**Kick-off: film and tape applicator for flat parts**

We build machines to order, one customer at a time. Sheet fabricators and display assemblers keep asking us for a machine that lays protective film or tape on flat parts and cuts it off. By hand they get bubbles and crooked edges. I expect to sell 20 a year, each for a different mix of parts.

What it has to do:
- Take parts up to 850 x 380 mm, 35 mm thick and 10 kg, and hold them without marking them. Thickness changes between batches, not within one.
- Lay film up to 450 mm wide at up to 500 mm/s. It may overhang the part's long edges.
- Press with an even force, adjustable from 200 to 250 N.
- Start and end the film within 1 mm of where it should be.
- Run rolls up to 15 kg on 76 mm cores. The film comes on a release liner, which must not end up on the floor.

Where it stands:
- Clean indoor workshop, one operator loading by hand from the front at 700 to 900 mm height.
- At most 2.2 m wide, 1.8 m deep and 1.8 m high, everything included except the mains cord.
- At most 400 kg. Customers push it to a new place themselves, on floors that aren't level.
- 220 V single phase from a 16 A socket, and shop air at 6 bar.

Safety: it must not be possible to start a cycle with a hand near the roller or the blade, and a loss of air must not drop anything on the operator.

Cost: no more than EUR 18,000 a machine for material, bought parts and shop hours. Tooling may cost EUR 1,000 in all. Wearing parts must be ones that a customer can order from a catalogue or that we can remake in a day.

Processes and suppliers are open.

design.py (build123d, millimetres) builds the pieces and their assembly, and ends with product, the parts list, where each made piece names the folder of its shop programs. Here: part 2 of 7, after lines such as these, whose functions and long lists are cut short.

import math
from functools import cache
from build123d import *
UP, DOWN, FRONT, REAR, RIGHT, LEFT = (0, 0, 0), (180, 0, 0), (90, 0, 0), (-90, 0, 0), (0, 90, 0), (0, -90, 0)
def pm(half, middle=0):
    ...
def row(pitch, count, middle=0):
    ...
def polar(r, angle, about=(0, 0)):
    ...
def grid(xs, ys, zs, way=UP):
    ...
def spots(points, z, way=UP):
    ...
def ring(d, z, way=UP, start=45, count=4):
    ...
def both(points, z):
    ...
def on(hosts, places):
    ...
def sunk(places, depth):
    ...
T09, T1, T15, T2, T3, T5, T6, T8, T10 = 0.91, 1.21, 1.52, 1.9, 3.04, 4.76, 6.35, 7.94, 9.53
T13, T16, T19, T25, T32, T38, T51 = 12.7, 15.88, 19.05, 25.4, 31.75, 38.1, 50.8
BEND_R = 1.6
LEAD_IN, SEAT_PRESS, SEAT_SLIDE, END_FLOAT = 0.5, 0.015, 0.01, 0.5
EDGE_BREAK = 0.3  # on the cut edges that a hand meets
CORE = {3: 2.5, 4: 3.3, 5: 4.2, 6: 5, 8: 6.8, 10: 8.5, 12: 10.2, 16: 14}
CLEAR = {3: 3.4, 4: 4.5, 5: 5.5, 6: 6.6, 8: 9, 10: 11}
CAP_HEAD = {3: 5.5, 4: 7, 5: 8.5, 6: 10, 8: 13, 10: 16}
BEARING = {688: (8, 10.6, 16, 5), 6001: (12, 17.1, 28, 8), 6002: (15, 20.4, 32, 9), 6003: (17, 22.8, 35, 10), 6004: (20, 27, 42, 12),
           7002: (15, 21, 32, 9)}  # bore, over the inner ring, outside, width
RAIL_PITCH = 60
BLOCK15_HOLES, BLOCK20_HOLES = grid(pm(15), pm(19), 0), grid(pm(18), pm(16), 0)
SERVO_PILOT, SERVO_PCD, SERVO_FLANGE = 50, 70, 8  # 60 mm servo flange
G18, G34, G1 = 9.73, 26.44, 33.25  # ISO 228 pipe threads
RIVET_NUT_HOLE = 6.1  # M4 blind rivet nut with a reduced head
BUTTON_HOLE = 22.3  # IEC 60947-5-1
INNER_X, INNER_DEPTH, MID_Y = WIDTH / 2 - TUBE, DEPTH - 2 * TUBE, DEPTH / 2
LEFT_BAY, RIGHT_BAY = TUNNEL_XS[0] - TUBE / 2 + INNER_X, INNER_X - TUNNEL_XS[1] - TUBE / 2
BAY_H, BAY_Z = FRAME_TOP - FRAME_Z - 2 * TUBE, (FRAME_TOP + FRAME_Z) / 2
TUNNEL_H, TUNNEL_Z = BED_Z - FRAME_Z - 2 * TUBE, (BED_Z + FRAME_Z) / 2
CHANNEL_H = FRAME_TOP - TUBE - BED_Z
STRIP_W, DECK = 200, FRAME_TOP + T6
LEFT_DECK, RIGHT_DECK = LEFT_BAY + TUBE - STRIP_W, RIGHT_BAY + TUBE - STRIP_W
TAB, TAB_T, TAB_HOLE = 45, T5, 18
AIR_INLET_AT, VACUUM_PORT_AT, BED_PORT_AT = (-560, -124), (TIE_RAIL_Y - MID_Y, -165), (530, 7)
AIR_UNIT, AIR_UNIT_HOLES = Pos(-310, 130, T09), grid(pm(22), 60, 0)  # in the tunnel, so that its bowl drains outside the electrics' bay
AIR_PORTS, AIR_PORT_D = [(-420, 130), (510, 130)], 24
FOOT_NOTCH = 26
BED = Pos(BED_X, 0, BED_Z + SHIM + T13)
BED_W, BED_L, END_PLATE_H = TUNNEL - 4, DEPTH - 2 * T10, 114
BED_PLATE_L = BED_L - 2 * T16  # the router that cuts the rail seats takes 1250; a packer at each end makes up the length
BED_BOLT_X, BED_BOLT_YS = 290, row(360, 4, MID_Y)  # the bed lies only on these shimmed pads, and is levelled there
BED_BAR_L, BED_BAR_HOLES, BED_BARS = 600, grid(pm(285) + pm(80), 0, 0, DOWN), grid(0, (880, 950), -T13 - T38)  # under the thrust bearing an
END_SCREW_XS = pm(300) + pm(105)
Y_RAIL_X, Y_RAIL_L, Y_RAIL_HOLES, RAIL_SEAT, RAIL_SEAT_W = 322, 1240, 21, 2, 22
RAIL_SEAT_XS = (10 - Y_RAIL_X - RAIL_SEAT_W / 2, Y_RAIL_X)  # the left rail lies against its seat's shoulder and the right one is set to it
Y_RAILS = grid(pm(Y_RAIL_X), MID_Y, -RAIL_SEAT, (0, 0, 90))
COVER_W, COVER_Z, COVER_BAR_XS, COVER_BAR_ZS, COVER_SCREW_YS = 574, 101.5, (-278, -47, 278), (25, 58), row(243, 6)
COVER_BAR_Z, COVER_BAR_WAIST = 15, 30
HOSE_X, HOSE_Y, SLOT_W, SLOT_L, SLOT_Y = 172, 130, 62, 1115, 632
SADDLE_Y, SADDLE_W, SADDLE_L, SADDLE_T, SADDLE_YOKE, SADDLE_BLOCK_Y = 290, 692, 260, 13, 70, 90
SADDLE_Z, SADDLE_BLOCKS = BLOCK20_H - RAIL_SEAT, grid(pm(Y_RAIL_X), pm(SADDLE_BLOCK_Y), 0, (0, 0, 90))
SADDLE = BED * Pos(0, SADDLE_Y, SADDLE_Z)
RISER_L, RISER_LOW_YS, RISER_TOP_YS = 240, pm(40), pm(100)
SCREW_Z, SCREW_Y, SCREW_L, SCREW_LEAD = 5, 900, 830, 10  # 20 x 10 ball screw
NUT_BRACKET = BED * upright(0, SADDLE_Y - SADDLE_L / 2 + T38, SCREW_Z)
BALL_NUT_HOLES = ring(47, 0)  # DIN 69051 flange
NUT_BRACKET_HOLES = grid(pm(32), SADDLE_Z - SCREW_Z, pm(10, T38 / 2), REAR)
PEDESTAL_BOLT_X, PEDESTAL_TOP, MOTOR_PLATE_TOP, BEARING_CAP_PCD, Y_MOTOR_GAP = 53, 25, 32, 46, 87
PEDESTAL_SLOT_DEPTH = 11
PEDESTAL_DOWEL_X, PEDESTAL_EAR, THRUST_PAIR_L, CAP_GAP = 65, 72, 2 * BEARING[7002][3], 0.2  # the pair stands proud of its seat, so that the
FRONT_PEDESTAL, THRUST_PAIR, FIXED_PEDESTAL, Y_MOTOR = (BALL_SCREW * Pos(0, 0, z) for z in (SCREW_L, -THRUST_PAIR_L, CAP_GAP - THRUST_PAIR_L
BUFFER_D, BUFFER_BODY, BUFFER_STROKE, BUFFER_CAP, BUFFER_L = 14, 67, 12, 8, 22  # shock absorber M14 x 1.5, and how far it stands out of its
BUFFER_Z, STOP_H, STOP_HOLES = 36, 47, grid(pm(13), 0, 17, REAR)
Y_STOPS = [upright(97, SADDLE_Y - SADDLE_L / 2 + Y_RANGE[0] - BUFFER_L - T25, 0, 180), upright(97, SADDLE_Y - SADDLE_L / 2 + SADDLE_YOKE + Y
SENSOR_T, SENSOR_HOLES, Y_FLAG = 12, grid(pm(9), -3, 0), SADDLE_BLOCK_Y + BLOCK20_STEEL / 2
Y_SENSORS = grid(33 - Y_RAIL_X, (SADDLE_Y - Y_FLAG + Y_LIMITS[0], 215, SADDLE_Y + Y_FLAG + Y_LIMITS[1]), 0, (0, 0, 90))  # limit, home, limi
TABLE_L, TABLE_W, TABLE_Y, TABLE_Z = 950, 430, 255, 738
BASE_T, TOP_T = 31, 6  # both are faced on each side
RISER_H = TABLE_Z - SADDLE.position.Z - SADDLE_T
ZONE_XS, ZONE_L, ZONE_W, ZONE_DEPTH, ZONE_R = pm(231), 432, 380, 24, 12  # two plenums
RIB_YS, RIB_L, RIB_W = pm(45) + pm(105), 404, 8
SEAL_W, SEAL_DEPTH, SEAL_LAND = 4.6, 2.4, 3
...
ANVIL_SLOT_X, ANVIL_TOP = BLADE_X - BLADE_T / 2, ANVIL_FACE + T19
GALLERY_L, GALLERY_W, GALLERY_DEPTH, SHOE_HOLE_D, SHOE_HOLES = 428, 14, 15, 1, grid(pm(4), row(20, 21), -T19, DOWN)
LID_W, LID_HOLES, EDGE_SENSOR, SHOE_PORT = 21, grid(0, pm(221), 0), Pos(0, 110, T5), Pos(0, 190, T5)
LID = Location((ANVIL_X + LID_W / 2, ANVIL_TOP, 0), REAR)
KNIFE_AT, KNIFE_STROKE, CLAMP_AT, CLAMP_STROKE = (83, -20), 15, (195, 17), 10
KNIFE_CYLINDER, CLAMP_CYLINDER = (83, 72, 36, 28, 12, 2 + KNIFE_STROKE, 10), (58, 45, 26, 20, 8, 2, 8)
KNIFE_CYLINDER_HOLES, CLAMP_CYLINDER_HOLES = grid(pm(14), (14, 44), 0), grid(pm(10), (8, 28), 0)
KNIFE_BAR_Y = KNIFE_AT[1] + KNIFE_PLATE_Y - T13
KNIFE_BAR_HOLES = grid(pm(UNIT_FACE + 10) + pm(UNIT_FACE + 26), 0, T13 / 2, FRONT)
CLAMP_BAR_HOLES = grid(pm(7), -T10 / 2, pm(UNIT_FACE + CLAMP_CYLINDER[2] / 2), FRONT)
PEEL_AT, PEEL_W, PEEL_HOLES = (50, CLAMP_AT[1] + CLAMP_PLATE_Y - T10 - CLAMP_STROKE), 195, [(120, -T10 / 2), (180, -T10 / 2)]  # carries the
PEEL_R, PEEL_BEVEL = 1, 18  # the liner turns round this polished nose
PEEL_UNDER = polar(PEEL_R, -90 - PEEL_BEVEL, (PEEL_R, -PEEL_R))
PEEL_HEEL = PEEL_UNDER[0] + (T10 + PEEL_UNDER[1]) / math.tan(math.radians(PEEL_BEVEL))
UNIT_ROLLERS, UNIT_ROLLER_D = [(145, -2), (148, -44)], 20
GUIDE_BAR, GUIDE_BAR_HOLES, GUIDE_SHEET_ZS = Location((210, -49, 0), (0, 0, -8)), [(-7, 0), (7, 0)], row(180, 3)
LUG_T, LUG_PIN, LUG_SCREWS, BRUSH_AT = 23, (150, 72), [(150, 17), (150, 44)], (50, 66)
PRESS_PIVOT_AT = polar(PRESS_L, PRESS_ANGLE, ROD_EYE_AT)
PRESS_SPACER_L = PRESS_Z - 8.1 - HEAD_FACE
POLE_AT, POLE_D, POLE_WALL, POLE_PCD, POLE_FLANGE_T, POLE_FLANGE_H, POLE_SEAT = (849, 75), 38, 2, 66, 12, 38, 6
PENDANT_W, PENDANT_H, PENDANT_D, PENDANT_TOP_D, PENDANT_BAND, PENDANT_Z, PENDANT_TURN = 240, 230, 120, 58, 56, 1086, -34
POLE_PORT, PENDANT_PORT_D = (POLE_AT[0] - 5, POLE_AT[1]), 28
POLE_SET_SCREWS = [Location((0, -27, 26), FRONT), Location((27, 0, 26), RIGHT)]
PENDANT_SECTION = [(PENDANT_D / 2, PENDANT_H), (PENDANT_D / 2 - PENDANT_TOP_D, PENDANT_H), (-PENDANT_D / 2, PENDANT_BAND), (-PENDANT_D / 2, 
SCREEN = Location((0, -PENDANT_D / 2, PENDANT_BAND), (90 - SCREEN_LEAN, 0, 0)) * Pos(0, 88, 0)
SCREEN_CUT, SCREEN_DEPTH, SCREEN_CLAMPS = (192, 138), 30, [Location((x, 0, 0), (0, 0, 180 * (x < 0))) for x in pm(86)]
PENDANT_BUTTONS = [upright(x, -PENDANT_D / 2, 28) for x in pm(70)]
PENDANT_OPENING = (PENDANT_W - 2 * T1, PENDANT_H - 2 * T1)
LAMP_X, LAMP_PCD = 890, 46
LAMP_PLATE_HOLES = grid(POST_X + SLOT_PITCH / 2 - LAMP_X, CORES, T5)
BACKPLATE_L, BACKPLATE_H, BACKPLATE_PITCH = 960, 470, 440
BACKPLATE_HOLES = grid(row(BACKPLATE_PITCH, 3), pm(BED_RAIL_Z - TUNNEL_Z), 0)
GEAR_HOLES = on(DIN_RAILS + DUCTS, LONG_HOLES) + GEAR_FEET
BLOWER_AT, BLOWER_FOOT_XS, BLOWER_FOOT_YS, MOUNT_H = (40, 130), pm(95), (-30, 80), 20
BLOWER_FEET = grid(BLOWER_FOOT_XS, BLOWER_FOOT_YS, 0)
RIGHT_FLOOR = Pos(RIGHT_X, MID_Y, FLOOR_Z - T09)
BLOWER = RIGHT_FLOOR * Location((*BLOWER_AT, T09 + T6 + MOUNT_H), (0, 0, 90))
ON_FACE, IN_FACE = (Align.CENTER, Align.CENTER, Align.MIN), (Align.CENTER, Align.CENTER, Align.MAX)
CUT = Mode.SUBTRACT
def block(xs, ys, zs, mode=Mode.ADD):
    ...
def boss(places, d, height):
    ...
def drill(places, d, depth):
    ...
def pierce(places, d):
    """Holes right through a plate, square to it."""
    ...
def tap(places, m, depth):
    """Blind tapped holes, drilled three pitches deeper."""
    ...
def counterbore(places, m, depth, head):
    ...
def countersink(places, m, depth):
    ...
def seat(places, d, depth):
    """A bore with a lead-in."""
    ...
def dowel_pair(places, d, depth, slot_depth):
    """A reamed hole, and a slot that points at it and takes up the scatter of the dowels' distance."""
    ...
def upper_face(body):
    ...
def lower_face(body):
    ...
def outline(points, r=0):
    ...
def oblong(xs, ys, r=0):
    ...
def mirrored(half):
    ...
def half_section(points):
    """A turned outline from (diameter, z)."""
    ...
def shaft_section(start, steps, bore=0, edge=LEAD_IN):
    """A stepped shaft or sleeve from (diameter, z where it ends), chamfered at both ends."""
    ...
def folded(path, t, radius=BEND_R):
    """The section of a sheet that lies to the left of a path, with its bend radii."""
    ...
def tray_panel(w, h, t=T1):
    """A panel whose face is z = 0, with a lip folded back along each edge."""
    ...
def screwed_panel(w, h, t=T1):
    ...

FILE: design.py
def make_side_panel():
    return screwed_panel(INNER_DEPTH, BAY_H, T09)


def make_left_deck():
    return tray_panel(LEFT_DECK, INNER_DEPTH)


def make_right_deck():
    return tray_panel(RIGHT_DECK, INNER_DEPTH)


def inner_wall(height, port, d):
    with BuildPart() as wall:
        block(pm(INNER_DEPTH / 2), pm(height / 2), (0, T09))
        pierce([Pos(*port)], d)
    return wall.part


def make_left_wall():
    with BuildPart() as wall:
        add(inner_wall(TUNNEL_H, AIR_INLET_AT, 16.5))
        pierce(spots(AIR_PORTS, 0), AIR_PORT_D)
        seat(on(AIR_UNIT, AIR_UNIT_HOLES), RIVET_NUT_HOLE, T09)
    return wall.part


def make_right_wall():
    return inner_wall(TUNNEL_H, VACUUM_PORT_AT, 44)


def make_channel_wall():
    return inner_wall(CHANNEL_H, BED_PORT_AT, 44)


def bay_floor(w, side):
    with BuildPart() as floor:
        with BuildSketch():
            Rectangle(w, INNER_DEPTH)
            with Locations(*[(side * w / 2, y) for y in pm(INNER_DEPTH / 2)]):
                Rectangle(2 * FOOT_NOTCH, 2 * FOOT_NOTCH, mode=CUT)
        extrude(amount=T09)
    return floor.part


def make_left_floor():
    return bay_floor(LEFT_BAY, -1)


def make_right_floor():
    with BuildPart() as floor:
        add(bay_floor(RIGHT_BAY, 1))
        pierce(on(RIGHT_FLOOR.inverse() * BLOWER, BLOWER_FEET), CLEAR[6])
    return floor.part


def make_blower_bearer():
    with BuildPart() as bearer:
        block(pm(RIGHT_BAY / 2), pm(T25 / 2), (0, T6))
        pierce([Pos(BLOWER_AT[0] - y, 0) for y in BLOWER_FOOT_YS], 6)
    return bearer.part


# ---- Y axis and table
def rail_holes(count):
    return grid(row(RAIL_PITCH, count), 0, 0)


def pedestal_bolts(top, t):
    return grid(pm(PEDESTAL_BOLT_X), top, t / 2, REAR)


def pedestal_dowels(t):
    return grid(pm(PEDESTAL_DOWEL_X), -SCREW_Z, t / 2, FRONT)


def bed_dowels():
    """They keep the motor in line with the thrust bearing."""
    return on(BED.inverse(), on(FIXED_PEDESTAL, pedestal_dowels(T25)) + on(Y_MOTOR, pedestal_dowels(T13)))


def make_bed_plate():
    here = Pos(0, -MID_Y)
    with BuildPart() as plate:
        block(pm(BED_W / 2), pm(BED_PLATE_L / 2), (0, T13))
        for xs, ys in [(pm(42), (45, 1200)), (pm(68, -HOSE_X - 13), (50, 1230)), (pm(68, HOSE_X + 13), (50, 1230))]:  # for the screw and the two hoses
            extrude(here * oblong(xs, ys, 5), T13, mode=CUT)
        for x in RAIL_SEAT_XS:
            block(pm(RAIL_SEAT_W / 2, x), pm(BED_PLATE_L / 2), (T13 - RAIL_SEAT, T13), CUT)
        pierce(on(here, on(Y_RAILS, rail_holes(Y_RAIL_HOLES)) + on(Y_STOPS, STOP_HOLES) + bed_dowels()), 5)
        pierce(on(here, grid(pm(BED_BOLT_X), BED_BOLT_YS, 0)), CLEAR[8])
        pierce(on(here, on(Y_SENSORS, SENSOR_HOLES)), 3)
        pierce(on(here, on(BED_BARS, BED_BAR_HOLES)), 6)
        for place, t in ((FRONT_PEDESTAL, T19), (FIXED_PEDESTAL, T25), (Y_MOTOR, T13)):
            pierce(on(here * BED.inverse() * place, pedestal_bolts(0, t)), 6)
        tap(grid(END_SCREW_XS, -BED_PLATE_L / 2, T13 / 2, FRONT) + grid(END_SCREW_XS, BED_PLATE_L / 2, T13 / 2, REAR), 5, 12)
    return plate.part


def make_bed_packer():
    with BuildPart() as packer:
        block(pm(BED_W / 2), pm(T13 / 2), (0, T16))
        pierce(grid(END_SCREW_XS, 0, 0), CLEAR[5])
    return packer.part


def make_bed_bar():
    with BuildPart() as bar:
        block(pm(BED_BAR_L / 2), pm(T13 / 2), (0, T38))
        pierce(BED_BAR_HOLES, CLEAR[6])
    return bar.part


def make_front_end_plate():
    with BuildPart() as plate:
        add(make_rear_end_plate())
        pierce(grid(-COVER_BAR_XS[1], COVER_BAR_ZS, 0), CLEAR[6])
        pierce(grid(0, SCREW_Z, 0), 24)  # reaches the end of the ball screw
    return plate.part


def make_rear_end_plate():
    with BuildPart() as plate:
        extrude(oblong(pm(BED_W / 2), (-T13, END_PLATE_H - T13), 5), T10)
        chamfer(upper_face(plate).edges() + lower_face(plate).edges(), EDGE_BREAK)
        pierce(grid(END_SCREW_XS, -T13 / 2, 0), CLEAR[5])
        pierce(grid(COVER_BAR_XS, COVER_BAR_ZS, 0), CLEAR[5])
    return plate.part


def make_cover_bar():  # bridges the saddle's path
    end, waist = BED_L / 2, COVER_Z - COVER_BAR_WAIST
    with BuildPart() as bar:
        extrude(outline(mirrored([(end - 60, waist), (end - 28, COVER_BAR_Z), (end, COVER_BAR_Z), (end, COVER_Z)])), T10)
        tap(grid(end, COVER_BAR_ZS, T10 / 2, RIGHT) + grid(-end, COVER_BAR_ZS, T10 / 2, LEFT), 5, 12)
        tap(grid(COVER_SCREW_YS, COVER_Z, T10 / 2, REAR), 4, 10)
    return bar.part


def make_bed_cover():
    with BuildPart() as cover:
        with BuildSketch():
            RectangleRounded(COVER_W, BED_L - 1, 2)
            with Locations(*[(x, SLOT_Y - MID_Y) for x in pm(HOSE_X)]):
                SlotOverall(SLOT_L, SLOT_W, rotation=90, mode=CUT)
        extrude(amount=T09)
        chamfer(upper_face(cover).edges(), EDGE_BREAK)
        pierce(grid(COVER_BAR_XS, COVER_SCREW_YS, 0), CLEAR[4])
    return cover.part


def pedestal(top, t):
    """A block that hangs in the bed plate's window by two ears."""
    with BuildPart() as body:
        extrude(outline(mirrored([(34, -top), (34, -SCREW_Z), (PEDESTAL_EAR, -SCREW_Z), (PEDESTAL_EAR, top)])), t)
        fillet([e for e in body.edges().filter_by(Axis.Z) if abs(e.center().X) < 40], 7)
        drill(pedestal_bolts(top, t), CLEAR[6], top + SCREW_Z)
    return body.part


def make_front_pedestal():
    with BuildPart() as body:
        add(pedestal(PEDESTAL_TOP, T19))
        seat(grid(0, 0, T19), 32 + SEAT_SLIDE, 10)  # the 6002 bearing floats in it
        pierce([Pos()], 27)
    return body.part


def make_fixed_pedestal():
    with BuildPart() as body:
        add(pedestal(PEDESTAL_TOP, T25))
        seat(grid(0, 0, T25), 32 + SEAT_SLIDE, THRUST_PAIR_L - CAP_GAP)  # two 7002 bearings
        pierce([Pos()], 27)
        tap(ring(BEARING_CAP_PCD, T25), 4, 9)
        dowel_pair(pedestal_dowels(T25), 5, PEDESTAL_TOP + SCREW_Z, PEDESTAL_SLOT_DEPTH)
    return body.part


def make_bearing_cap():
    with BuildPart() as cap:
        extrude(oblong(pm(23), pm(23), 4), T5)
        pierce([Pos()], 28)
        pierce(ring(BEARING_CAP_PCD, 0), CLEAR[4])
    return cap.part


def make_motor_plate():
    with BuildPart() as plate:
        add(pedestal(MOTOR_PLATE_TOP, T13))
        seat(grid(0, 0, T13), SERVO_PILOT, T13)
        pierce(ring(SERVO_PCD, 0), 5)
        dowel_pair(pedestal_dowels(T13), 5, MOTOR_PLATE_TOP + SCREW_Z, PEDESTAL_SLOT_DEPTH)
    return plate.part


def make_stop_block():
    with BuildPart() as stop:
        block(pm(T38 / 2), (0, STOP_H), (0, T25))
        drill(sunk(STOP_HOLES, -STOP_H), CLEAR[5], STOP_H)
        pierce(grid(0, BUFFER_Z, 0), BUFFER_D)
    return stop.part


def make_saddle():
    with BuildPart() as saddle:
        extrude(oblong(pm(SADDLE_W / 2), pm(SADDLE_L / 2), 5), SADDLE_T)
        extrude(oblong(pm(275), (SADDLE_YOKE - SADDLE_L / 2, SADDLE_L), 25), SADDLE_T, mode=CUT)  # passes round the motor
        pierce(on(SADDLE_BLOCKS, BLOCK20_HOLES), CLEAR[5])
        pierce(grid(pm(Y_RAIL_X), RISER_LOW_YS, 0) + on(SADDLE.inverse() * NUT_BRACKET, NUT_BRACKET_HOLES), CLEAR[6])
    return saddle.part


def make_nut_bracket():
    with BuildPart() as bracket:
        extrude(oblong(pm(39), pm(SADDLE_Z - SCREW_Z), 2), T38)
        seat(grid(0, 0, T38), 36.5, T38)
        tap(sunk(BALL_NUT_HOLES, -T38), 6, 12)
        tap(NUT_BRACKET_HOLES, 6, 14)
    return bracket.part


def make_table_riser():
    with BuildPart() as riser:
        extrude(outline(mirrored([(60, 0), (RISER_L / 2, RISER_H - 25), (RISER_L / 2, RISER_H)])), T16)
        tap(grid(RISER_LOW_YS, 0, T16 / 2, FRONT) + grid(RISER_TOP_YS, RISER_H, T16 / 2, REAR), 6, 14)
    return riser.part


def zone_outline(grow):
    return oblong(pm(ZONE_L / 2 + grow), pm(ZONE_W / 2 + grow), ZONE_R + grow)


def make_table_base():
    with BuildPart() as base:
        extrude(oblong(pm(TABLE_L / 2), pm(TABLE_W / 2), 2), BASE_T)
        with BuildSketch(Plane.XY.offset(BASE_T)):  # plenums, with ribs that carry the top
            with Locations(*[(x, 0) for x in ZONE_XS]):
                RectangleRounded(ZONE_L, ZONE_W, ZONE_R)
            with Locations(*[(x, y) for x in ZONE_XS for y in RIB_YS]):
                SlotOverall(RIB_L, RIB_W, mode=CUT)
        extrude(amount=-ZONE_DEPTH, mode=CUT)
        for x in ZONE_XS:  # grooves for the cord seals
            extrude(Pos(x, 0, BASE_T) * (zone_outline(SEAL_LAND + SEAL_W) - zone_outline(SEAL_LAND)), -SEAL_DEPTH, mode=CUT)
        pierce(HOSE_TAILS, G34)
        pierce(TABLE_BOLTS, CLEAR[6])
        tap(sunk(TABLE_SCREWS, -BASE_T), 5, 12)
        tap(grid(EDGE_HOLE_XS, -TABLE_W / 2, EDGE_HOLE_Z, FRONT), 6, 10)
        tap(sunk(on(PIN_BRACKETS, PIN_BRACKET_HOLES), PIN_BRACKET_W), 5, 12)
    return base.part


def make_table_top():
    with BuildPart() as top:
        extrude(oblong(pm(TABLE_L / 2), pm(TABLE_W / 2), 2), TOP_T)
        chamfer(upper_face(top).edges(), EDGE_BREAK)
        countersink(sunk(TABLE_SCREWS, -TOP_T), 5, TOP_T)
        pierce(on(grid(ZONE_XS, 0, 0), grid(SUCTION_XS, SUCTION_YS, 0)), SUCTION_D)
    return top.part


def make_pin_bracket():
    with BuildPart() as bracket:
        extrude(oblong(pm(PIN_BRACKET_L / 2), pm(PIN_BRACKET_W / 2), 1), T16)
        pierce(PIN_CYLINDER_HOLES, CLEAR[4])
        pierce([Pos()], CLEAR[6])
        counterbore(PIN_BRACKET_HOLES, 5, PIN_BRACKET_W, 5)
    return bracket.part


# ---- Bridges
def profile_section(w, h):
    """40 series slotted profile: a slot on each face of every cell, a core in every cell."""
    slot = outline(mirrored([(4.1, 1), (4.1, -SLOT_LIP), (10, -SLOT_LIP), (10, -7), (4.7, -SLOT_DEPTH)]))
    xs, ys = row(SLOT_PITCH, w // SLOT_PITCH), row(SLOT_PITCH, h // SLOT_PITCH)
    arm = [(14.3, -14.3), (15.3, -12.3), (24.7, -12.3), (31, -7.5), (37.5, -7.5), (37.5, 7.5), (31, 7.5), (24.7, 12.3), (15.3, 12.3)]
    if w == h:
        voids = [oblong(pm(12.3), pm(12.3), 2)] + [Rot(0, 0, 90 * k) * outline(arm[1:]) for k in range(4)]
    else:
        voids = [outline(mirrored([(x - SLOT_PITCH / 2, y) for x, y in arm[2:-1]]))]
    voids += [oblong(pm(3.2, x), pm(3.2, y), 1) for x in pm(w / 2 - 5) for y in pm(h / 2 - 5)]
    slots = [Location((x, side * h / 2), 90 - 90 * side) * slot for x in xs for side in (1, -1)]
    slots += [Location((side * w / 2, y), -90 * side) * slot for y in ys for side in (1, -1)]
    with BuildSketch(mode=Mode.PRIVATE) as section:
        RectangleRounded(w, h, 2)
        add(slots + voids, mode=CUT)
        with Locations(*[(x, y) for x in xs for y in ys]):
            Circle(CORE[8] / 2, mode=CUT)
    return section.sketch


def post(length, bolts):
    with BuildPart() as column:
        extrude(profile_section(POST, POST), length)
        drill(grid(CORES, CORES, 0, DOWN), 8, CORE_THREAD)
        counterbore(bolts, 8, POST, BEAM_BOLT_SUNK)
    return column.part


def make_front_post():
    return post(FRONT_TOP - POST_Z, FRONT_BEAM_BOLTS)


def make_rear_post():
    with BuildPart() as column:
        add(post(REAR_TOP - POST_Z, REAR_BEAM_BOLTS))
        drill(POST_TOP_HOLES, 8, POST_TOP_THREAD)
    return column.part


def make_front_beam():
    with BuildPart() as beam:
        extrude(profile_section(SLOT_PITCH, POST), BEAM_L / 2, both=True)
        drill(both([(0, y) for y in CORES], BEAM_L / 2), 8, CORE_THREAD)
    return beam.part


def make_rear_beam():
    with BuildPart() as beam:
        extrude(profile_section(POST, POST), BEAM_L / 2, both=True)
        drill(both([(x, y) for x in CORES for y in CORES], BEAM_L / 2), 8, CORE_THREAD)
    return beam.part


def make_post_plate():
    with BuildPart() as plate:
        extrude(oblong(pm(POST_PLATE / 2), pm(POST_PLATE / 2), 2), T16)
        pierce(POST_PLATE_HOLES, POST_PLATE_HOLE)
        counterbore(grid(CORES, CORES, 0, DOWN), 8, T16, 8.5)
    return plate.part


def make_rail_plate():
    with BuildPart() as plate:
        block(pm(BRIDGE_L / 2), pm(POST / 2), (0, T10))
        pierce(rail_holes(FRONT_RAIL_HOLES), 4)
        pierce(on(END_STOPS, END_STOP_HOLES), 5)
        countersink(RAIL_PLATE_HOLES, 6, T10)
    return plate.part


def make_end_stop():
    with BuildPart() as stop:
        block(pm(T13 / 2), pm(22), (0, END_STOP_H))
        pierce(END_STOP_HOLES, CLEAR[5])
    return stop.part


# ---- X module
def module_section():
    side, inside = MODULE_W / 2, MODULE_W / 2 - MODULE_WALL
    grooves = [p for z in (16, 41) for p in ((side, z - 2), (side - 1.5, z - 1.5), (side - 1.5, z + 1.5), (side, z + 2))]
    return outline(mirrored([(side, 0), *grooves, (side, MODULE_WALL_H), (inside, MODULE_WALL_H), (inside, MODULE_FLOOR)]))


def make_module_plate():
    with BuildPart() as plate:
        block(MODULE_XS, pm(MODULE_W / 2), (-T6, 0))
        chamfer(lower_face(plate).edges(), EDGE_BREAK)
        countersink(MODULE_PLATE_HOLES, 6, T6)
        pierce(MODULE_HOLES, 6.2)  # room to set the module parallel to the front rail
    return plate.part


def make_module_base():
    with BuildPart() as base:
        extrude(Plane.YZ.offset(MODULE_XS[0]) * module_section(), MODULE_L)
        tap(MODULE_HOLES, 5, 9)
        drill(on(X_RAIL, rail_holes(X_RAIL_HOLES)) + on(X_STOPS, STOP_HOLES), 5, MODULE_FLOOR)
        tap(on(MODULE_ENDS, MODULE_END_HOLES), 4, 12)
        drill([BELL], CHEEK_BORE + 2, MODULE_WALL)
        tap(on(BELL, BELL_HOLES), 5, MODULE_WALL + 4)
        drill(on(X_SENSORS, SENSOR_HOLES), 3, MODULE_WALL)
    return base.part


def hood_section():
    side = MODULE_W / 2
    return outline(mirrored([(side - 2, 0), (side, -2), (side, -HOOD_H), (side - HOOD_WALL, -HOOD_H), (side - HOOD_WALL, -HOOD_WALL - 1), (side - HOOD_WALL - 1, -HOOD_WALL)]))


def make_module_hood():
    with BuildPart() as hood:
        extrude(Plane.YZ.offset(MODULE_XS[0] - T10) * hood_section(), MODULE_L + 2 * T10)
        pierce(HOOD_HOLES, CLEAR[4])
    return hood.part


def module_end(place, pulley):
    side, inside, top = MODULE_W / 2, MODULE_W / 2 - HOOD_WALL - 0.3, MODULE_H - HOOD_WALL
    ledge = MODULE_H - HOOD_H - 0.3
    with BuildPart() as end:
        extrude(outline(mirrored([(side, 0), (side, ledge), (inside, ledge), (inside, top - 2), (inside - 2, top)])), T10)
        pierce(MODULE_END_HOLES, CLEAR[4])
        pierce(on(on(place.inverse() * pulley, PULLEY_CHEEKS), PULLEY_CHEEK_HOLES), CLEAR[5])
        tap(grid(HOOD_HOLE_YS, top, T10 / 2, REAR), 4, 10)
    return end.part


def make_drive_end():
    return module_end(MODULE_ENDS[0], DRIVE_PULLEY)


def make_idler_end():
    return module_end(MODULE_ENDS[1], IDLER_PULLEY)


def make_pulley_cheek():
    with BuildPart() as cheek:
        extrude(oblong((-PULLEY_CHEEK_REACH, 22), pm(PULLEY_Z - MODULE_FLOOR), 2), T13)
        seat(grid(0, 0, T13), 28 - SEAT_PRESS, 8)  # 6001 bearing
        pierce([Pos()], CHEEK_BORE)
        tap(PULLEY_CHEEK_HOLES, 5, 17)
    return cheek.part


def make_drive_shaft():
    with BuildPart() as shaft:
        revolve(shaft_section(-64, [(11.98, -PULLEY_CHEEK_GAP - 9), (12.01, -PULLEY_CHEEK_GAP), (13.98, PULLEY_CHEEK_GAP), (12.01, PULLEY_CHEEK_GAP + 9)]), Axis.Z)
        with BuildSketch(SHAFT_KEY):
            SlotOverall(KEY_L, KEY_W, rotation=90)
        extrude(amount=-KEY_DEPTH, mode=CUT)
        drill(grid(0, 8, 0, REAR), 5, 16)  # spring pin
    return shaft.part


def make_idler_shaft():
    with BuildPart() as shaft:
        revolve(shaft_section(-PULLEY_CHEEK_GAP - 9, [(12.01, -PULLEY_CHEEK_GAP), (13.98, PULLEY_CHEEK_GAP), (12.01, PULLEY_CHEEK_GAP + 9)]), Axis.Z)
        drill(grid(0, 8, 0, REAR), 5, 16)  # spring pin
    return shaft.part


def make_bell_spigot():  # centres the bell on the bore of the drive pulley's cheek
    with BuildPart() as spigot:
        revolve(shaft_section(-SPIGOT_T, [(SPIGOT_D - 0.04, 0), (CHEEK_BORE - 0.04, 12)], 17), Axis.Z)
    return spigot.part


def make_coupling_bell():
    with BuildPart() as bell:
        extrude(outline([(-46, -42), (31, -42), (31, 31), (-26, 31), (-46, -5)], 3), BELL_L)
        pierce([Pos()], SPIGOT_D)
        seat(grid(0, 0, BELL_L), REDUCER_PILOT, 4)
        counterbore(ring(REDUCER_PCD, 0, DOWN), 5, BELL_L, BELL_SUNK)
        pierce(BELL_HOLES, CLEAR[5])
        drill([BELL_KEY_HOLE], BELL_KEY_D, BELL_KEY_DEPTH)  # reaches the coupling's clamp screw
    return bell.part


def make_slider():
    with BuildPart() as slider:
        block(pm(WING_L / 2), pm(22), (0, T25))
        pierce(on(Pos(0, -X_RAIL_Y), on(WING_BLOCKS, BLOCK20_HOLES)), CLEAR[5])
    return slider.part


def make_wing_plate():
    with BuildPart() as wing:
        extrude(oblong(pm(WING_L / 2), pm(WING_W / 2), 2), T10)
        with Locations(*grid(0, HOOD_RELIEF_YS, T10)):  # the hood's skirts run in these grooves
            Box(WING_L, HOOD_RELIEF_W, 2 * HOOD_RELIEF, mode=CUT)
        pierce(on(WING_BLOCKS, BLOCK20_HOLES), CLEAR[5])
        pierce(BELT_CLAMP_HOLES, CLEAR[4])
        pierce(grid(CARRIAGE_RISER_XS, CARRIAGE_RISER_YS, 0), 6)
        pierce(on(X_FLAG, X_FLAG_HOLES), 4)
    return wing.part


def make_sensor_flag():
    with BuildPart() as flag:
        extrude(oblong(pm(X_FLAG_L / 2), pm(6.5), 1), T3)
        countersink(X_FLAG_HOLES, 4, T3)
    return flag.part


def make_belt_clamp():  # the belt's teeth lie in the grooves; the shoulders meet the wing plate, so that no rubber is crushed
    with BuildPart() as clamp:
        extrude(oblong(pm(BELT_CLAMP_L / 2), pm(BELT_CLAMP_W / 2), 2), -T10)
        block(pm(BELT_CLAMP_L / 2), pm(BELT_CHANNEL / 2), (-BELT_T, 0), CUT)
        with BuildSketch(Plane.XY.offset(-BELT_T)):
            with Locations(*[(x, 0) for x in GROOVE_XS]):
                SlotOverall(GROOVE_L, GROOVE_W, rotation=90)
        extrude(amount=-GROOVE_DEPTH, mode=CUT)
        fillet(clamp.edges().filter_by_position(Axis.Z, *pm(0.01, -BELT_T - GROOVE_DEPTH)), 1.5)
        pierce(on(Pos(0, -BELT_Y), BELT_CLAMP_HOLES), 4)
    return clamp.part


def make_carriage_riser():
    with BuildPart() as riser:
        block(pm(WING_L / 2), pm(T13 / 2), (0, CARRIAGE_RISER_H))
        pierce(grid(CARRIAGE_RISER_XS, 0, 0), CLEAR[6])
    return riser.part


def bent_chain_tray():
    top = TRAY_TOP - TRAY.position.Z
    with BuildPart() as tray:
        extrude(Plane.YZ * folded([(TRAY_W, top), (0, top), (0, top - TRAY_H)], T2, 2.5), TRAY_L / 2, both=True)
        drill(grid(TRAY_HOLE_XS, T2, 0, REAR), CLEAR[6], T2)
        pierce(on(TRAY.inverse() * CHAIN, CHAIN_FIXED_HOLES), CLEAR[4])
    return tray.part


def make_chain_tray():
    with BuildPart() as tray:
        add(bent_chain_tray())
        lengthwise = tray.edges().filter_by(Axis.X)
        chamfer([*lengthwise.group_by(Axis.Y)[-1], lengthwise.group_by(Axis.Z)[0].sort_by(Axis.Y)[-1]], EDGE_BREAK)
    return tray.part

def make_chain_arm():  # takes the moving end of the chain
    with BuildPart() as arm:
        extrude(oblong(pm(20), (-20, 104), 4), T6)
        pierce(CHAIN_ARM_HOLES, CLEAR[5])
        pierce([(REAR_LIFT * CHAIN_ARM).inverse() * WING * Pos(0, CARRIAGE_RISER_YS[1])], 12)  # clears a carriage screw
        pierce(on((REAR_LIFT * CHAIN_ARM).inverse() * CHAIN, CHAIN_MOVING_HOLES), 4)
    return arm.part


# ---- Carriages and lift
def lift_seats(bush):
    outside, _, _, bolt_circle = bush
    seat(grid(ROD_XS, 0, T19), outside, T19)
    pierce(on(grid(ROD_XS, 0, 0), ring(bolt_circle, 0)), 5)
    seat(grid(0, 0, T19), 22, T19)
    pierce(ring(LIFT_NUT_PCD, 0, start=0, count=2), 4)


def make_front_carriage():
    with BuildPart() as plate:
        extrude(outline(mirrored([(72, -100), (72, -31), (103, -31), (103, 34)]), 7), T19)
        lift_seats(FRONT_BUSH)
        counterbore(sunk(on(FRONT_BLOCKS, BLOCK15_HOLES), -T19), 5, T19, 6)
    return plate.part


def make_rear_carriage():
    with BuildPart() as plate:
        extrude(oblong(pm(103), (-32, 280), 7), T19)
        extrude(oblong(pm(65), (45, 110), 12), T19, mode=CUT)
        lift_seats(REAR_BUSH)
        pierce(on(Pos(0, REAR_Y - LIFT_YS[1]), grid(CARRIAGE_RISER_XS, CARRIAGE_RISER_YS, 0)), CLEAR[6])
        pierce(on(ISLAND, ISLAND_HOLES), 4)
        pierce(on(CHAIN_ARM, CHAIN_ARM_HOLES), 5)
    return plate.part


def lift_bar(recess):
    with BuildPart() as bar:
        extrude(oblong(pm(LIFT_BAR_L / 2), pm(LIFT_BAR_W / 2), 1), T19)
        seat(grid(ROD_XS, 0, T19), ROD_D, recess)
    return bar.part


def make_top_bar():
    with BuildPart() as bar:
        add(lift_bar(ROD_RECESS))
        counterbore(grid(ROD_XS, 0, 0, DOWN), 8, T19, 8.5)
        seat(grid(0, 0, T19), BUSH_D, T19)
    return bar.part


def make_foot_bar():
    with BuildPart() as bar:
        add(lift_bar(FOOT_RECESS))
        pierce(grid(ROD_XS, 0, 0), CLEAR[10])
        counterbore(FOOT_BAR_HOLES, 8, LIFT_BAR_W, 12)
    return bar.part


def lift_rod(length):
    with BuildPart() as rod:
        revolve(shaft_section(-length, [(ROD_GROUND, 0)]), Axis.Z)
        tap([Pos()], 8, 16)
        tap([Location((0, 0, -length), DOWN)], 10, 22)
    return rod.part


def make_front_rod():
    return lift_rod(FRONT_ROD_L)


def make_rear_rod():
    return lift_rod(REAR_ROD_L)


# ---- Head frame
def roller_seats(places):
    """For 688 bearings, which are pressed on the roller and float here."""
    seat(places, BEARING[688][2] + SEAT_SLIDE, BEARING[688][3] + END_FLOAT)


def head_plate(points, inside, outside, foot_bar):
    """inside, outside: the height and way of each face."""
    with BuildPart() as plate:
        extrude(outline(points, 3), T13)
        roller_seats(spots(GUIDE_ROLLERS, *inside))
        pierce(spots(GUIDE_ROLLERS, 0), 13)
        counterbore(spots(TIE_SCREWS, *outside), 6, T13, 6.5)
        pierce([Pos(*PIVOT_AT)] + on(HEAD.inverse() * foot_bar, FOOT_BAR_HOLES), 8)
        pierce([Pos(*PRESS_PIVOT_AT)], 6)
    return plate.part


def make_front_head_plate():
    with BuildPart() as plate:
        add(head_plate([(-200, 0), (122, 0), (122, HEAD_PLATE_H), (-228, HEAD_PLATE_H), (-234, 176), (-296, 176), (-296, 25), (-215, 25)], (0, DOWN), (T13, UP), FOOT_BARS[0]))
        pierce(on(Pos(*PROBE_AT), PROBE_HOLES) + on(Pos(*FILM_SENSOR_AT), FILM_SENSOR_HOLES), 5)
        pierce(on(Pos(*GUIDE_ROLLERS[0]), ENCODER_HOLES), 3)
        pierce(grid(pm(26, 40), 5, 0), CLEAR[3])  # spare holes
    return plate.part


def make_rear_head_plate():
    with BuildPart() as plate:
        add(head_plate([(-200, 0), (115, 0), (253, 110), (253, 188), (173, 188), (173, 137), (100, 137), (100, 165), (-10, 165), (-10, 137), (-315, 137), (-315, 25), (-215, 25)], (T13, UP), (0, DOWN), FOOT_BARS[1]))
        pierce(on(Pos(*UNWIND_AT), UNWIND_FEET) + on(Pos(*REWIND_AT), REWIND_FEET), CLEAR[8])
        countersink(grid(*LINER_ROD_AT, 0, DOWN), 8, T13)
        pierce(grid(row(36, 4, 176), 126, 0), CLEAR[6])  # spare holes
    return plate.part


def make_head_tie():
    with BuildPart() as tie:
        Box(T51, T13, 2 * HEAD_HALF)
        tap(both([(x, 0) for x in TIE_HOLE_XS], HEAD_HALF), 6, 16)
    return tie.part


def roller(d, half):
    with BuildPart() as body:
        revolve(shaft_section(-half - JOURNAL_L, [(8.005, -half), (10, 1 - half), (d, half - 1), (10, half), (8.005, half + JOURNAL_L)]), Axis.Z)
    return body.part


def make_guide_roller():
    return roller(GUIDE_ROLLER_D, HEAD_HALF)


def make_unit_roller():
    return roller(UNIT_ROLLER_D, UNIT_HALF)


def make_press_core():
    return roller(PRESS_CORE_D, UNIT_FACE)


def make_press_sleeve():  # 30 Shore A, vulcanised on the primed core; straight in its middle third and tapered to each end
    end, d = WEB_W / 2 + 1, PRESS_ROLLER_D
    with BuildPart() as cover:
        revolve(half_section([(PRESS_CORE_D, -end), (d - CROWN, -end), (d, -WEB_W / 6), (d, WEB_W / 6), (d - CROWN, end), (PRESS_CORE_D, end)]), Axis.Z)
    return cover.part


def make_liner_rod():
    with BuildPart() as rod:
        revolve(shaft_section(0, [(20, LINER_ROD_L)]), Axis.Z)
        tap([Rot(*DOWN)], 8, 20)
    return rod.part


def make_probe_bracket():
    with BuildPart() as bracket:
        block(pm(T32 / 2), pm(PROBE_BRACKET_L / 2), (0, T10))
        pierce(PROBE_HOLES, CLEAR[5])
        tap([PROBE_SEAT], 6, 12)
    return bracket.part


def make_press_spacer():
    with BuildPart() as spacer:
        revolve(shaft_section(0, [(14, PRESS_SPACER_L)], 8.2, 0.3), Axis.Z)
    return spacer.part


# ---- Spindles
def spindle_upright(points, feet):
    with BuildPart() as plate:
        extrude(outline(points, 8), T19)
        pierce([Pos()], 30)
        pierce(ring(HOUSING_PCD, 0), CLEAR[5])
        pierce(feet, 8)
    return plate.part


def make_unwind_upright():
    with BuildPart() as plate:
        add(spindle_upright([(-60, -308), (4, -308), (4, -195), (40, -60), (40, 22), (22, 40), (-22, 40), (-60, 0)], UNWIND_FEET))
        tap(sunk(on(UPRIGHT_RIB, UPRIGHT_RIB_HOLES), T51), 6, T19)
    return plate.part


def make_rewind_upright():
    return spindle_upright([(-40, -142), (40, -142), (40, 38), (-40, 38)], REWIND_FEET)


def make_upright_rib():
    with BuildPart() as rib:
        block(pm(T13 / 2), pm(UPRIGHT_RIB_L / 2), (0, T51))
        pierce(UPRIGHT_RIB_HOLES, CLEAR[6])
    return rib.part


def make_spindle_housing():  # a 6004 bearing locates the spindle and a 6003 floats behind it
    with BuildPart() as housing:
        revolve(shaft_section(-HOUSING_L, [(HOUSING_D, 0)]), Axis.Z)
        drill([Pos()], 31, HOUSING_L)
        seat([Pos()], 42 - SEAT_PRESS, 12)
        seat([Location((0, 0, -HOUSING_L), DOWN)], 35 + SEAT_SLIDE, 12)
        tap(ring(HOUSING_PCD, 0) + ring(HOUSING_PCD, -HOUSING_L, DOWN), 5, 14)
    return housing.part


def spindle(front):
    with BuildPart() as shaft:
        revolve(shaft_section(-SPINDLE_TAIL, [(TAIL_D - 0.03, -HOUSING_L), (17.01, 11 - HOUSING_L), (19.8, -12), (20.01, 0), *front], edge=1), Axis.Z)
    return shaft.part


def make_unwind_spindle():
    return spindle([(SPINDLE_D, UNWIND_L - 8), (20, UNWIND_L)])


def make_rewind_spindle():
    return spindle([(SPINDLE_D, REWIND_L)])


def hub_section(back):
    """A neck for the flange, and behind it the given outline."""
    neck, bore, end = HUB_D + 0.08, SPINDLE_D + 0.06, back[0][1]
    return half_section([*back, (neck, 0), (neck, HUB_L - LEAD_IN), (neck - 1, HUB_L), (bore + 1, HUB_L), (bore, HUB_L - LEAD_IN), (bore, end + LEAD_IN), (bore + 1, end)])


def make_reel_hub():
    nose = round((CORE_SEAT_D - CORE_NOSE_D) / 2 / math.tan(math.radians(CORE_NOSE_ANGLE)))
    with BuildPart() as hub:
        revolve(hub_section([(CORE_NOSE_D, -CORE_SEAT - nose), (CORE_SEAT_D, -CORE_SEAT), (CORE_SEAT_D, 0)]), Axis.Z)
        tap(ring(HUB_PCD, 0), 4, 11)
        drill(sunk(PLUNGERS, -1), 10, CORE_SEAT_D / 2 - 8)
        drill(grid(HUB_D / 2 + 1, 0, HUB_SCREW_Z, RIGHT), 6, HUB_D / 2)
    return hub.part


def make_drum_hub():
    with BuildPart() as hub:
        revolve(hub_section([(HOUSING_D - 1, -DRUM_HUB_T), (HOUSING_D, LEAD_IN - DRUM_HUB_T), (HOUSING_D, 0)]), Axis.Z)
        pierce(ring(HUB_PCD, 0), 4)
        pierce(grid(pm(CLIP_R), 0, 0), CLIP_D + 0.1)
        drill(grid(0, HUB_D / 2 + 1, HUB_SCREW_Z, REAR), 6, HUB_D / 2)
    return hub.part


def flange_disc(d):
    with BuildPart() as disc:
        Cylinder(d / 2, DISC_T, align=ON_FACE)
        pierce([Pos()], HUB_D + 0.5)
        pierce(ring(HUB_PCD, 0), CLEAR[4])
    return disc.part


def make_reel_flange():
    return flange_disc(REEL_D)


def make_rewind_flange():
    with BuildPart() as disc:
        add(flange_disc(REWIND_D))
        with BuildSketch():  # notches for the liner clip
            SlotCenterToCenter(2 * CLIP_R, CLIP_GROOVE_D)
        extrude(amount=DISC_T, mode=CUT)
    return disc.part


def make_rewind_drum():
    with BuildPart() as drum:
        revolve(shaft_section(0, [(DRUM_D, DRUM_L)]), Axis.Z)
        drill(grid(0, 0, DRUM_L), DRUM_BORE, DRUM_L)
        seat([Rot(*DOWN), Pos(0, 0, DRUM_L)], HUB_D, HUB_L)
        drill(grid(pm(DRUM_D / 2 - CLIP_GROOVE + CLIP_GROOVE_D / 2), 0, DRUM_L), CLIP_GROOVE_D, DRUM_L)  # grooves for the liner clip
        drill(grid(0, DRUM_D / 2 + 1, HUB_SCREW_Z - DISC_T, REAR), CLEAR[6], 8)  # reaches the hub's set screw
    return drum.part


def make_drum_plug():
    with BuildPart() as plug:
        revolve(shaft_section(-HUB_L, [(HUB_D + 0.08, 0)], SPINDLE_D + 0.06), Axis.Z)
    return plug.part


def make_liner_clip():  # a sprung hairpin: its legs pinch the liner's end into the drum's grooves, and their tips are caught in the hub
    with BuildPart() as clip:
        with BuildLine(Plane.XZ):
            FilletPolyline((0, 0), (0, CLIP_L), (-2 * CLIP_R, CLIP_L), (-2 * CLIP_R, 0), radius=CLIP_BEND)
        with BuildSketch():
            Circle(CLIP_D / 2)
        sweep()
    return clip.part


def arm_outline(inset=0):
    half = ARM_W / 2 - inset
    with BuildSketch(mode=Mode.PRIVATE) as shape:
        add(oblong((0, ARM_L + half), pm(half)))
        fillet(shape.vertices().group_by(Axis.X)[-1], 14 - inset)
        Circle(half)
    return shape.sketch


def make_motor_arm():
    with BuildPart() as arm:
        extrude(arm_outline(), T6)
        with BuildSketch(Pos(ARM_L, 0)):
            SlotCenterToCenter(ARM_SLOT, STEPPER_PILOT + 0.4)
            with Locations(*[tuple(hole.position)[:2] for hole in STEPPER_HOLES]):
                SlotCenterToCenter(ARM_SLOT, CLEAR[4])
        extrude(amount=T6, mode=CUT)
        pierce([Pos()], 31)
        pierce(ring(HOUSING_PCD, 0, start=45 - ARM_ANGLE), CLEAR[5])
        pierce(GUARD_HOLES, 4)
    return arm.part


def make_belt_guard():
    with BuildPart() as guard:
        extrude(arm_outline(), GUARD_H)
        extrude(Pos(0, 0, GUARD_WALL) * arm_outline(GUARD_WALL), GUARD_H, mode=CUT)
        boss([Pos(hole.position) for hole in GUARD_HOLES], 10, GUARD_H)
        pierce(GUARD_HOLES, CLEAR[4])
    return guard.part


# ---- Applying unit
def unit_cheek(inside, outside):
    with BuildPart() as cheek:
        extrude(outline([(14, -12), (45, -24), (124, -24), (136, -58), (230, -64), (252, -24), (341, -6), (341, 26), (225, 62), (160, 62), (124, 52), (66, 52), (60, 75), (42, 75), (36, 18), (14, 16)], 3), T10)
        extrude(oblong(pm(15, CLAMP_AT[0]), (PEEL_AT[1] - 2, 10), 2), T10, mode=CUT)  # window for the clamp bar
        roller_seats(spots(UNIT_ROLLERS, *inside))
        pierce(spots(UNIT_ROLLERS, 0), 13)
        pierce([Pos(*UNIT_PIVOT)], BUSH_D)
        pierce(on(Pos(*PRESS_ROLLER_AT), spots(NOSE_SCREWS + NOSE_DOWELS, 0)), 4)
        countersink(spots(ANVIL_SCREWS, *outside), 4, T10)
        pierce([Pos(*BRUSH_AT)] + on(Pos(*PEEL_AT), spots(PEEL_HOLES, 0)), CLEAR[4])
        pierce(on(GUIDE_BAR, spots(GUIDE_BAR_HOLES, 0)), CLEAR[5])
        pierce(on(Pos(*CLAMP_AT), CLAMP_CYLINDER_HOLES), 4)
        pierce(on(Pos(*KNIFE_AT), KNIFE_CYLINDER_HOLES), 5)
        pierce(spots(LUG_SCREWS, 0), 6)
    return cheek.part


def make_front_cheek():
    return unit_cheek((0, DOWN), (T10, UP))


def make_rear_cheek():
    return unit_cheek((T10, UP), (0, DOWN))


def make_nose_arm():
    with BuildPart() as arm:
        with BuildSketch():
            with BuildLine():
                Polyline(polar(11, 95), (40, 14.5), (40, -14.5), polar(11, -95))
                ThreePointArc(polar(11, -95), (-11, 0), polar(11, 95))
            make_face()
        extrude(amount=T8, dir=(0, 0, 1))
        roller_seats(grid(0, 0, T8))
        pierce([Pos()], 11)
        pierce(spots(NOSE_SCREWS, 0), CLEAR[4])
        dowel_pair(NOSE_DOWEL_HOLES, 4, T8, T8)
    return arm.part


def make_anvil():  # the blade cuts into its slot
    with BuildPart() as anvil:
        block((ANVIL_X, ANVIL_X + T51), (ANVIL_FACE, ANVIL_TOP), pm(UNIT_HALF))
        block(pm(ANVIL_SLOT_W / 2, ANVIL_SLOT_X), (ANVIL_FACE, ANVIL_FACE + ANVIL_SLOT_DEPTH), pm(UNIT_HALF), CUT)
        with BuildSketch(LID):
            SlotOverall(GALLERY_L, GALLERY_W, rotation=90)
        extrude(amount=-GALLERY_DEPTH, mode=CUT)
        drill(on(LID, SHOE_HOLES), SHOE_HOLE_D, T19)
        drill([LID * EDGE_SENSOR], 6.2, T5 + T19)
        tap(on(LID, LID_HOLES), 4, 9)
        tap(both(ANVIL_SCREWS, UNIT_HALF), 4, 13)
    return anvil.part


def make_anvil_lid():  # shuts the vacuum gallery, on a bead of sealing glue
    with BuildPart() as lid:
        extrude(oblong(pm(LID_W / 2), pm(UNIT_HALF - 1), 1), T5)
        pierce(LID_HOLES, CLEAR[4])
        pierce([EDGE_SENSOR], 6)
        pierce([SHOE_PORT], G18)
    return lid.part


def make_peel_plate():
    with BuildPart() as plate:
        with BuildSketch():
            with BuildLine():
                Polyline(PEEL_UNDER, (PEEL_HEEL, -T10), (PEEL_W, -T10), (PEEL_W, 0), (PEEL_R, 0))
                ThreePointArc((PEEL_R, 0), (0, -PEEL_R), PEEL_UNDER)
            make_face()
        extrude(amount=UNIT_HALF, both=True)
        tap(both(PEEL_HOLES, UNIT_HALF), 4, 12)
    return plate.part


def make_guide_bar():
    with BuildPart() as bar:
        Box(T25, T13, 2 * UNIT_HALF)
        tap(both(GUIDE_BAR_HOLES, UNIT_HALF), 5, 12)
        drill(grid(0, -T13 / 2, GUIDE_SHEET_ZS, FRONT), 4, T13)
    return bar.part


def make_liner_guide():
    with BuildPart() as sheet:
        extrude(oblong((-46, 105), pm(WEB_W / 2), 3), T1)
        pierce(grid(0, GUIDE_SHEET_ZS, 0), CLEAR[4])
    return sheet.part


def make_knife_bar():
    end, middle = UNIT_FACE + KNIFE_CYLINDER[2], UNIT_HALF - 2
    with BuildPart() as bar:
        extrude(outline(mirrored([(end, 0), (end, T13), (middle, T13), (middle, 24)]), 1.5), T13)
        pierce(grid(BLADE_HOLE_XS, BLADE_HOLE_Y - KNIFE_BAR_Y, 0), 4)
        drill(KNIFE_BAR_HOLES, CLEAR[4], T13)
    return bar.part


def make_clamp_bar():
    with BuildPart() as bar:
        Box(T25, T10, 2 * (UNIT_FACE + CLAMP_CYLINDER[2]))
        drill(CLAMP_BAR_HOLES, CLEAR[4], T10)
    return bar.part


def make_press_lug():
    with BuildPart() as lug:
        extrude(outline([(-23, -88), (-6, -88), (13, -64), (13, 12), (-12, 12), (-23, -20)], 2), LUG_T)
        pierce([Pos()], 8)
        pierce(spots([(x - LUG_PIN[0], y - LUG_PIN[1]) for x, y in LUG_SCREWS], 0), CLEAR[6])
    return lug.part


# ---- Pendant and lamp
def make_pole():
    with BuildPart() as pole:
        Cylinder(POLE_D / 2, PENDANT_Z - DECK - 2 * POLE_SEAT, align=ON_FACE)
        Hole(POLE_D / 2 - POLE_WALL)
    return pole.part


def make_pole_flange():
    with BuildPart() as flange:
        revolve(shaft_section(0, [(80, POLE_FLANGE_T), (54, POLE_FLANGE_H)], 32), Axis.Z)
        seat(grid(0, 0, POLE_FLANGE_H), POLE_D + 0.2, POLE_FLANGE_H - POLE_SEAT)
        pierce(ring(POLE_PCD, 0), CLEAR[6])
        drill(POLE_SET_SCREWS, 6, 12)
    return flange.part


def bent_pendant_shell():
    with BuildPart() as shell:
        extrude(Plane.YZ * folded(PENDANT_SECTION, T1), PENDANT_W / 2 - T1, both=True)
        extrude(SCREEN * oblong(pm(SCREEN_CUT[0] / 2), pm(SCREEN_CUT[1] / 2), 1), -T1, mode=CUT)
        drill(PENDANT_BUTTONS, BUTTON_HOLE, T1)
        drill([Rot(*DOWN)], PENDANT_PORT_D, T1)
        drill(ring(POLE_PCD, 0, DOWN), CLEAR[6], T1)
    return shell.part


def make_pendant_shell():
    with BuildPart() as shell:
        add(bent_pendant_shell())
        rear = shell.edges().filter_by(Axis.X).group_by(Axis.Y)[-1].sort_by(Axis.Z)
        chamfer([rear[0], rear[-1]], EDGE_BREAK)
    return shell.part


def make_pendant_floor():  # spreads the pole's load over the shell
    with BuildPart() as plate:
        extrude(oblong(pm(PENDANT_W / 2 - 4), pm(PENDANT_D / 2 - 9), 3), T3)
        pierce([Pos()], PENDANT_PORT_D)
        pierce(ring(POLE_PCD, 0), CLEAR[6])
    return plate.part


def make_pendant_side():
    with BuildPart() as side:
        with BuildSketch() as shape:
            Polygon(*PENDANT_SECTION, align=None)
            fillet(shape.vertices().sort_by(Axis.X)[:3], BEND_R + T1)
        extrude(amount=T1)
        chamfer(upper_face(side).edges() + lower_face(side).edges(), EDGE_BREAK)
    return side.part


def make_pendant_back():
    w, h = PENDANT_OPENING
    with BuildPart() as back:
        extrude(oblong(pm(w / 2 - 0.5), pm(h / 2 - 0.5), 2), T1)
        chamfer(upper_face(back).edges(), EDGE_BREAK)
        pierce(grid(pm(w / 2 - TAB_HOLE), pm(h / 2 - TAB_HOLE), 0), CLEAR[5])
    return back.part


def make_lamp_plate():
    with BuildPart() as plate:
        extrude(oblong((-86, 34), pm(34), 6), T5)
        pierce(LAMP_PLATE_HOLES, CLEAR[8])
        pierce(ring(LAMP_PCD, 0), CLEAR[4])
        pierce([Pos()], 14)
    return plate.part


def make_backplate():
    with BuildPart() as plate:
        extrude(oblong(pm(BACKPLATE_L / 2), pm(BACKPLATE_H / 2), 5), T15)
        pierce(BACKPLATE_HOLES, CLEAR[4])
        seat(sunk(GEAR_HOLES, -T15), RIVET_NUT_HOLE, T15)
    return plate.part


# ---- Bought: fasteners and bearings
def hexagon(af):
    return outline([polar(af / math.sqrt(3), 60 * k) for k in range(6)])


def shank(m, length):
    return [(0, -length), (0.78 * m, -length), (m, 0.11 * m - length)]


def make_cap_screw(m, length):
    head = CAP_HEAD[m]
    with BuildPart() as screw:
        revolve(half_section([*shank(m, length), (m, 0), (head, 0), (head, 0.9 * m), (0.9 * head, m), (0, m)]), Axis.Z)
        extrude(Pos(0, 0, m) * hexagon({3: 2.5, 8: 6, 10: 8}.get(m, m - 1)), -0.55 * m, mode=CUT)
    return screw.part


def make_button_screw(m, length):
    head, height = {4: 7.6, 5: 9.5, 6: 10.5}[m], 0.55 * m
    with BuildPart() as screw:
        revolve(half_section([*shank(m, length), (m, 0), (head, 0), (head, 0.15 * height), (0.9 * head, 0.4 * height), (0.7 * head, 0.75 * height), (0.42 * head, height), (0, height)]), Axis.Z)
        extrude(Pos(0, 0, height) * hexagon({4: 2.5, 5: 3, 6: 4}[m]), -0.6 * height, mode=CUT)
    return screw.part


def make_countersunk_screw(m, length):
    with BuildPart() as screw:
        revolve(half_section([*shank(m, length), (m, -0.62 * m), (2.24 * m, 0), (0, 0)]), Axis.Z)
        extrude(hexagon({4: 2.5, 8: 5}.get(m, m - 2)), -0.44 * m, mode=CUT)
    return screw.part


def make_set_screw(m, length):
    with BuildPart() as screw:
        revolve(half_section([*shank(m, length), (m, 0), (0, 0)]), Axis.Z)
        extrude(hexagon(m / 2), -0.5 * m, mode=CUT)
    return screw.part


def make_shoulder_screw(d, length):  # ISO 7379; the origin is where the shoulder seats
    m, thread, head, height = {8: (6, 11, 13, 5.5), 10: (8, 13, 16, 7)}[d]
    with BuildPart() as screw:
        revolve(shaft_section(-thread, [(m, 0), (d - 0.03, length), (head, length + height)]), Axis.Z)
        extrude(Pos(0, 0, length + height) * hexagon(d / 2), -3.5, mode=CUT)
    return screw.part


def make_nut(m, af, height):
    with BuildPart() as nut:
        extrude(hexagon(af), height)
        revolve(shaft_section(0, [(1.16 * af, height)], edge=0.08 * af), Axis.Z, mode=Mode.INTERSECT)
        pierce([Pos()], m)
    return nut.part


def make_nylon_nut():  # ISO 7040 M6
    with BuildPart() as nut:
        add(make_nut(6, 10, 5.2))
        revolve(half_section([(6, 5.2), (9.4, 5.2), (8, 7), (6, 7)]), Axis.Z)
    return nut.part


def make_rivet_nut():
    with BuildPart() as nut:
        revolve(half_section([(4, 0), (RIVET_NUT_HOLE + 1, 0), (RIVET_NUT_HOLE, -LEAD_IN), (RIVET_NUT_HOLE, -10.5), (4, -10.5)]), Axis.Z)
    return nut.part


def make_spring_pin():  # ISO 8752, as driven in
    with BuildPart() as pin:
        revolve(shaft_section(-18, [(5.04, 18)], 3, 0.3), Axis.Z)
        block((0, 3), pm(0.2), pm(18), CUT)
    return pin.part


def make_washer(bore, outside, t):
    with BuildPart() as washer:
        boss([Pos()], outside, t)
        pierce([Pos()], bore)
    return washer.part


def make_dowel(d, length):  # ISO 2338
    with BuildPart() as pin:
        revolve(shaft_section(0, [(d, length)], edge=0.1 * d), Axis.Z)
    return pin.part


def make_shaft_key():  # DIN 6885 A
    with BuildPart() as key:
        with BuildSketch():
            SlotOverall(KEY_L, KEY_W)
        extrude(amount=KEY_W)
        chamfer(key.faces().sort_by(Axis.Z)[0].edges() + key.faces().sort_by(Axis.Z)[-1].edges(), 0.2)
    return key.part


def make_ball_plunger():
    with BuildPart() as plunger:
        revolve(shaft_section(-19, [(10, 0)]), Axis.Z)
        block(pm(5), pm(0.8), (-1.5, 0), CUT)
        with Locations((0, 0, -1)):
            Sphere(3)
    return plunger.part


def make_slot_nut():  # z = 0 is the profile's face
    with BuildPart() as nut:
        extrude(Plane.YZ * outline(mirrored([(3.9, -1), (3.9, -SLOT_LIP), (9, -SLOT_LIP), (9, -7), (5.5, -10.5)])), 10, both=True)
        pierce([Pos()], 6)
    return nut.part


def make_inner_ring(code):
    bore, shoulder, _, width = BEARING[code]
    with BuildPart() as race:
        revolve(half_section([(bore, 0), (shoulder, 0), (shoulder, width), (bore, width)]), Axis.Z)
    return race.part


def make_outer_ring(code):
    _, shoulder, outside, width = BEARING[code]
    with BuildPart() as race:
        revolve(shaft_section(0, [(outside, width)], shoulder + 0.2, 0.3), Axis.Z)
    return race.part
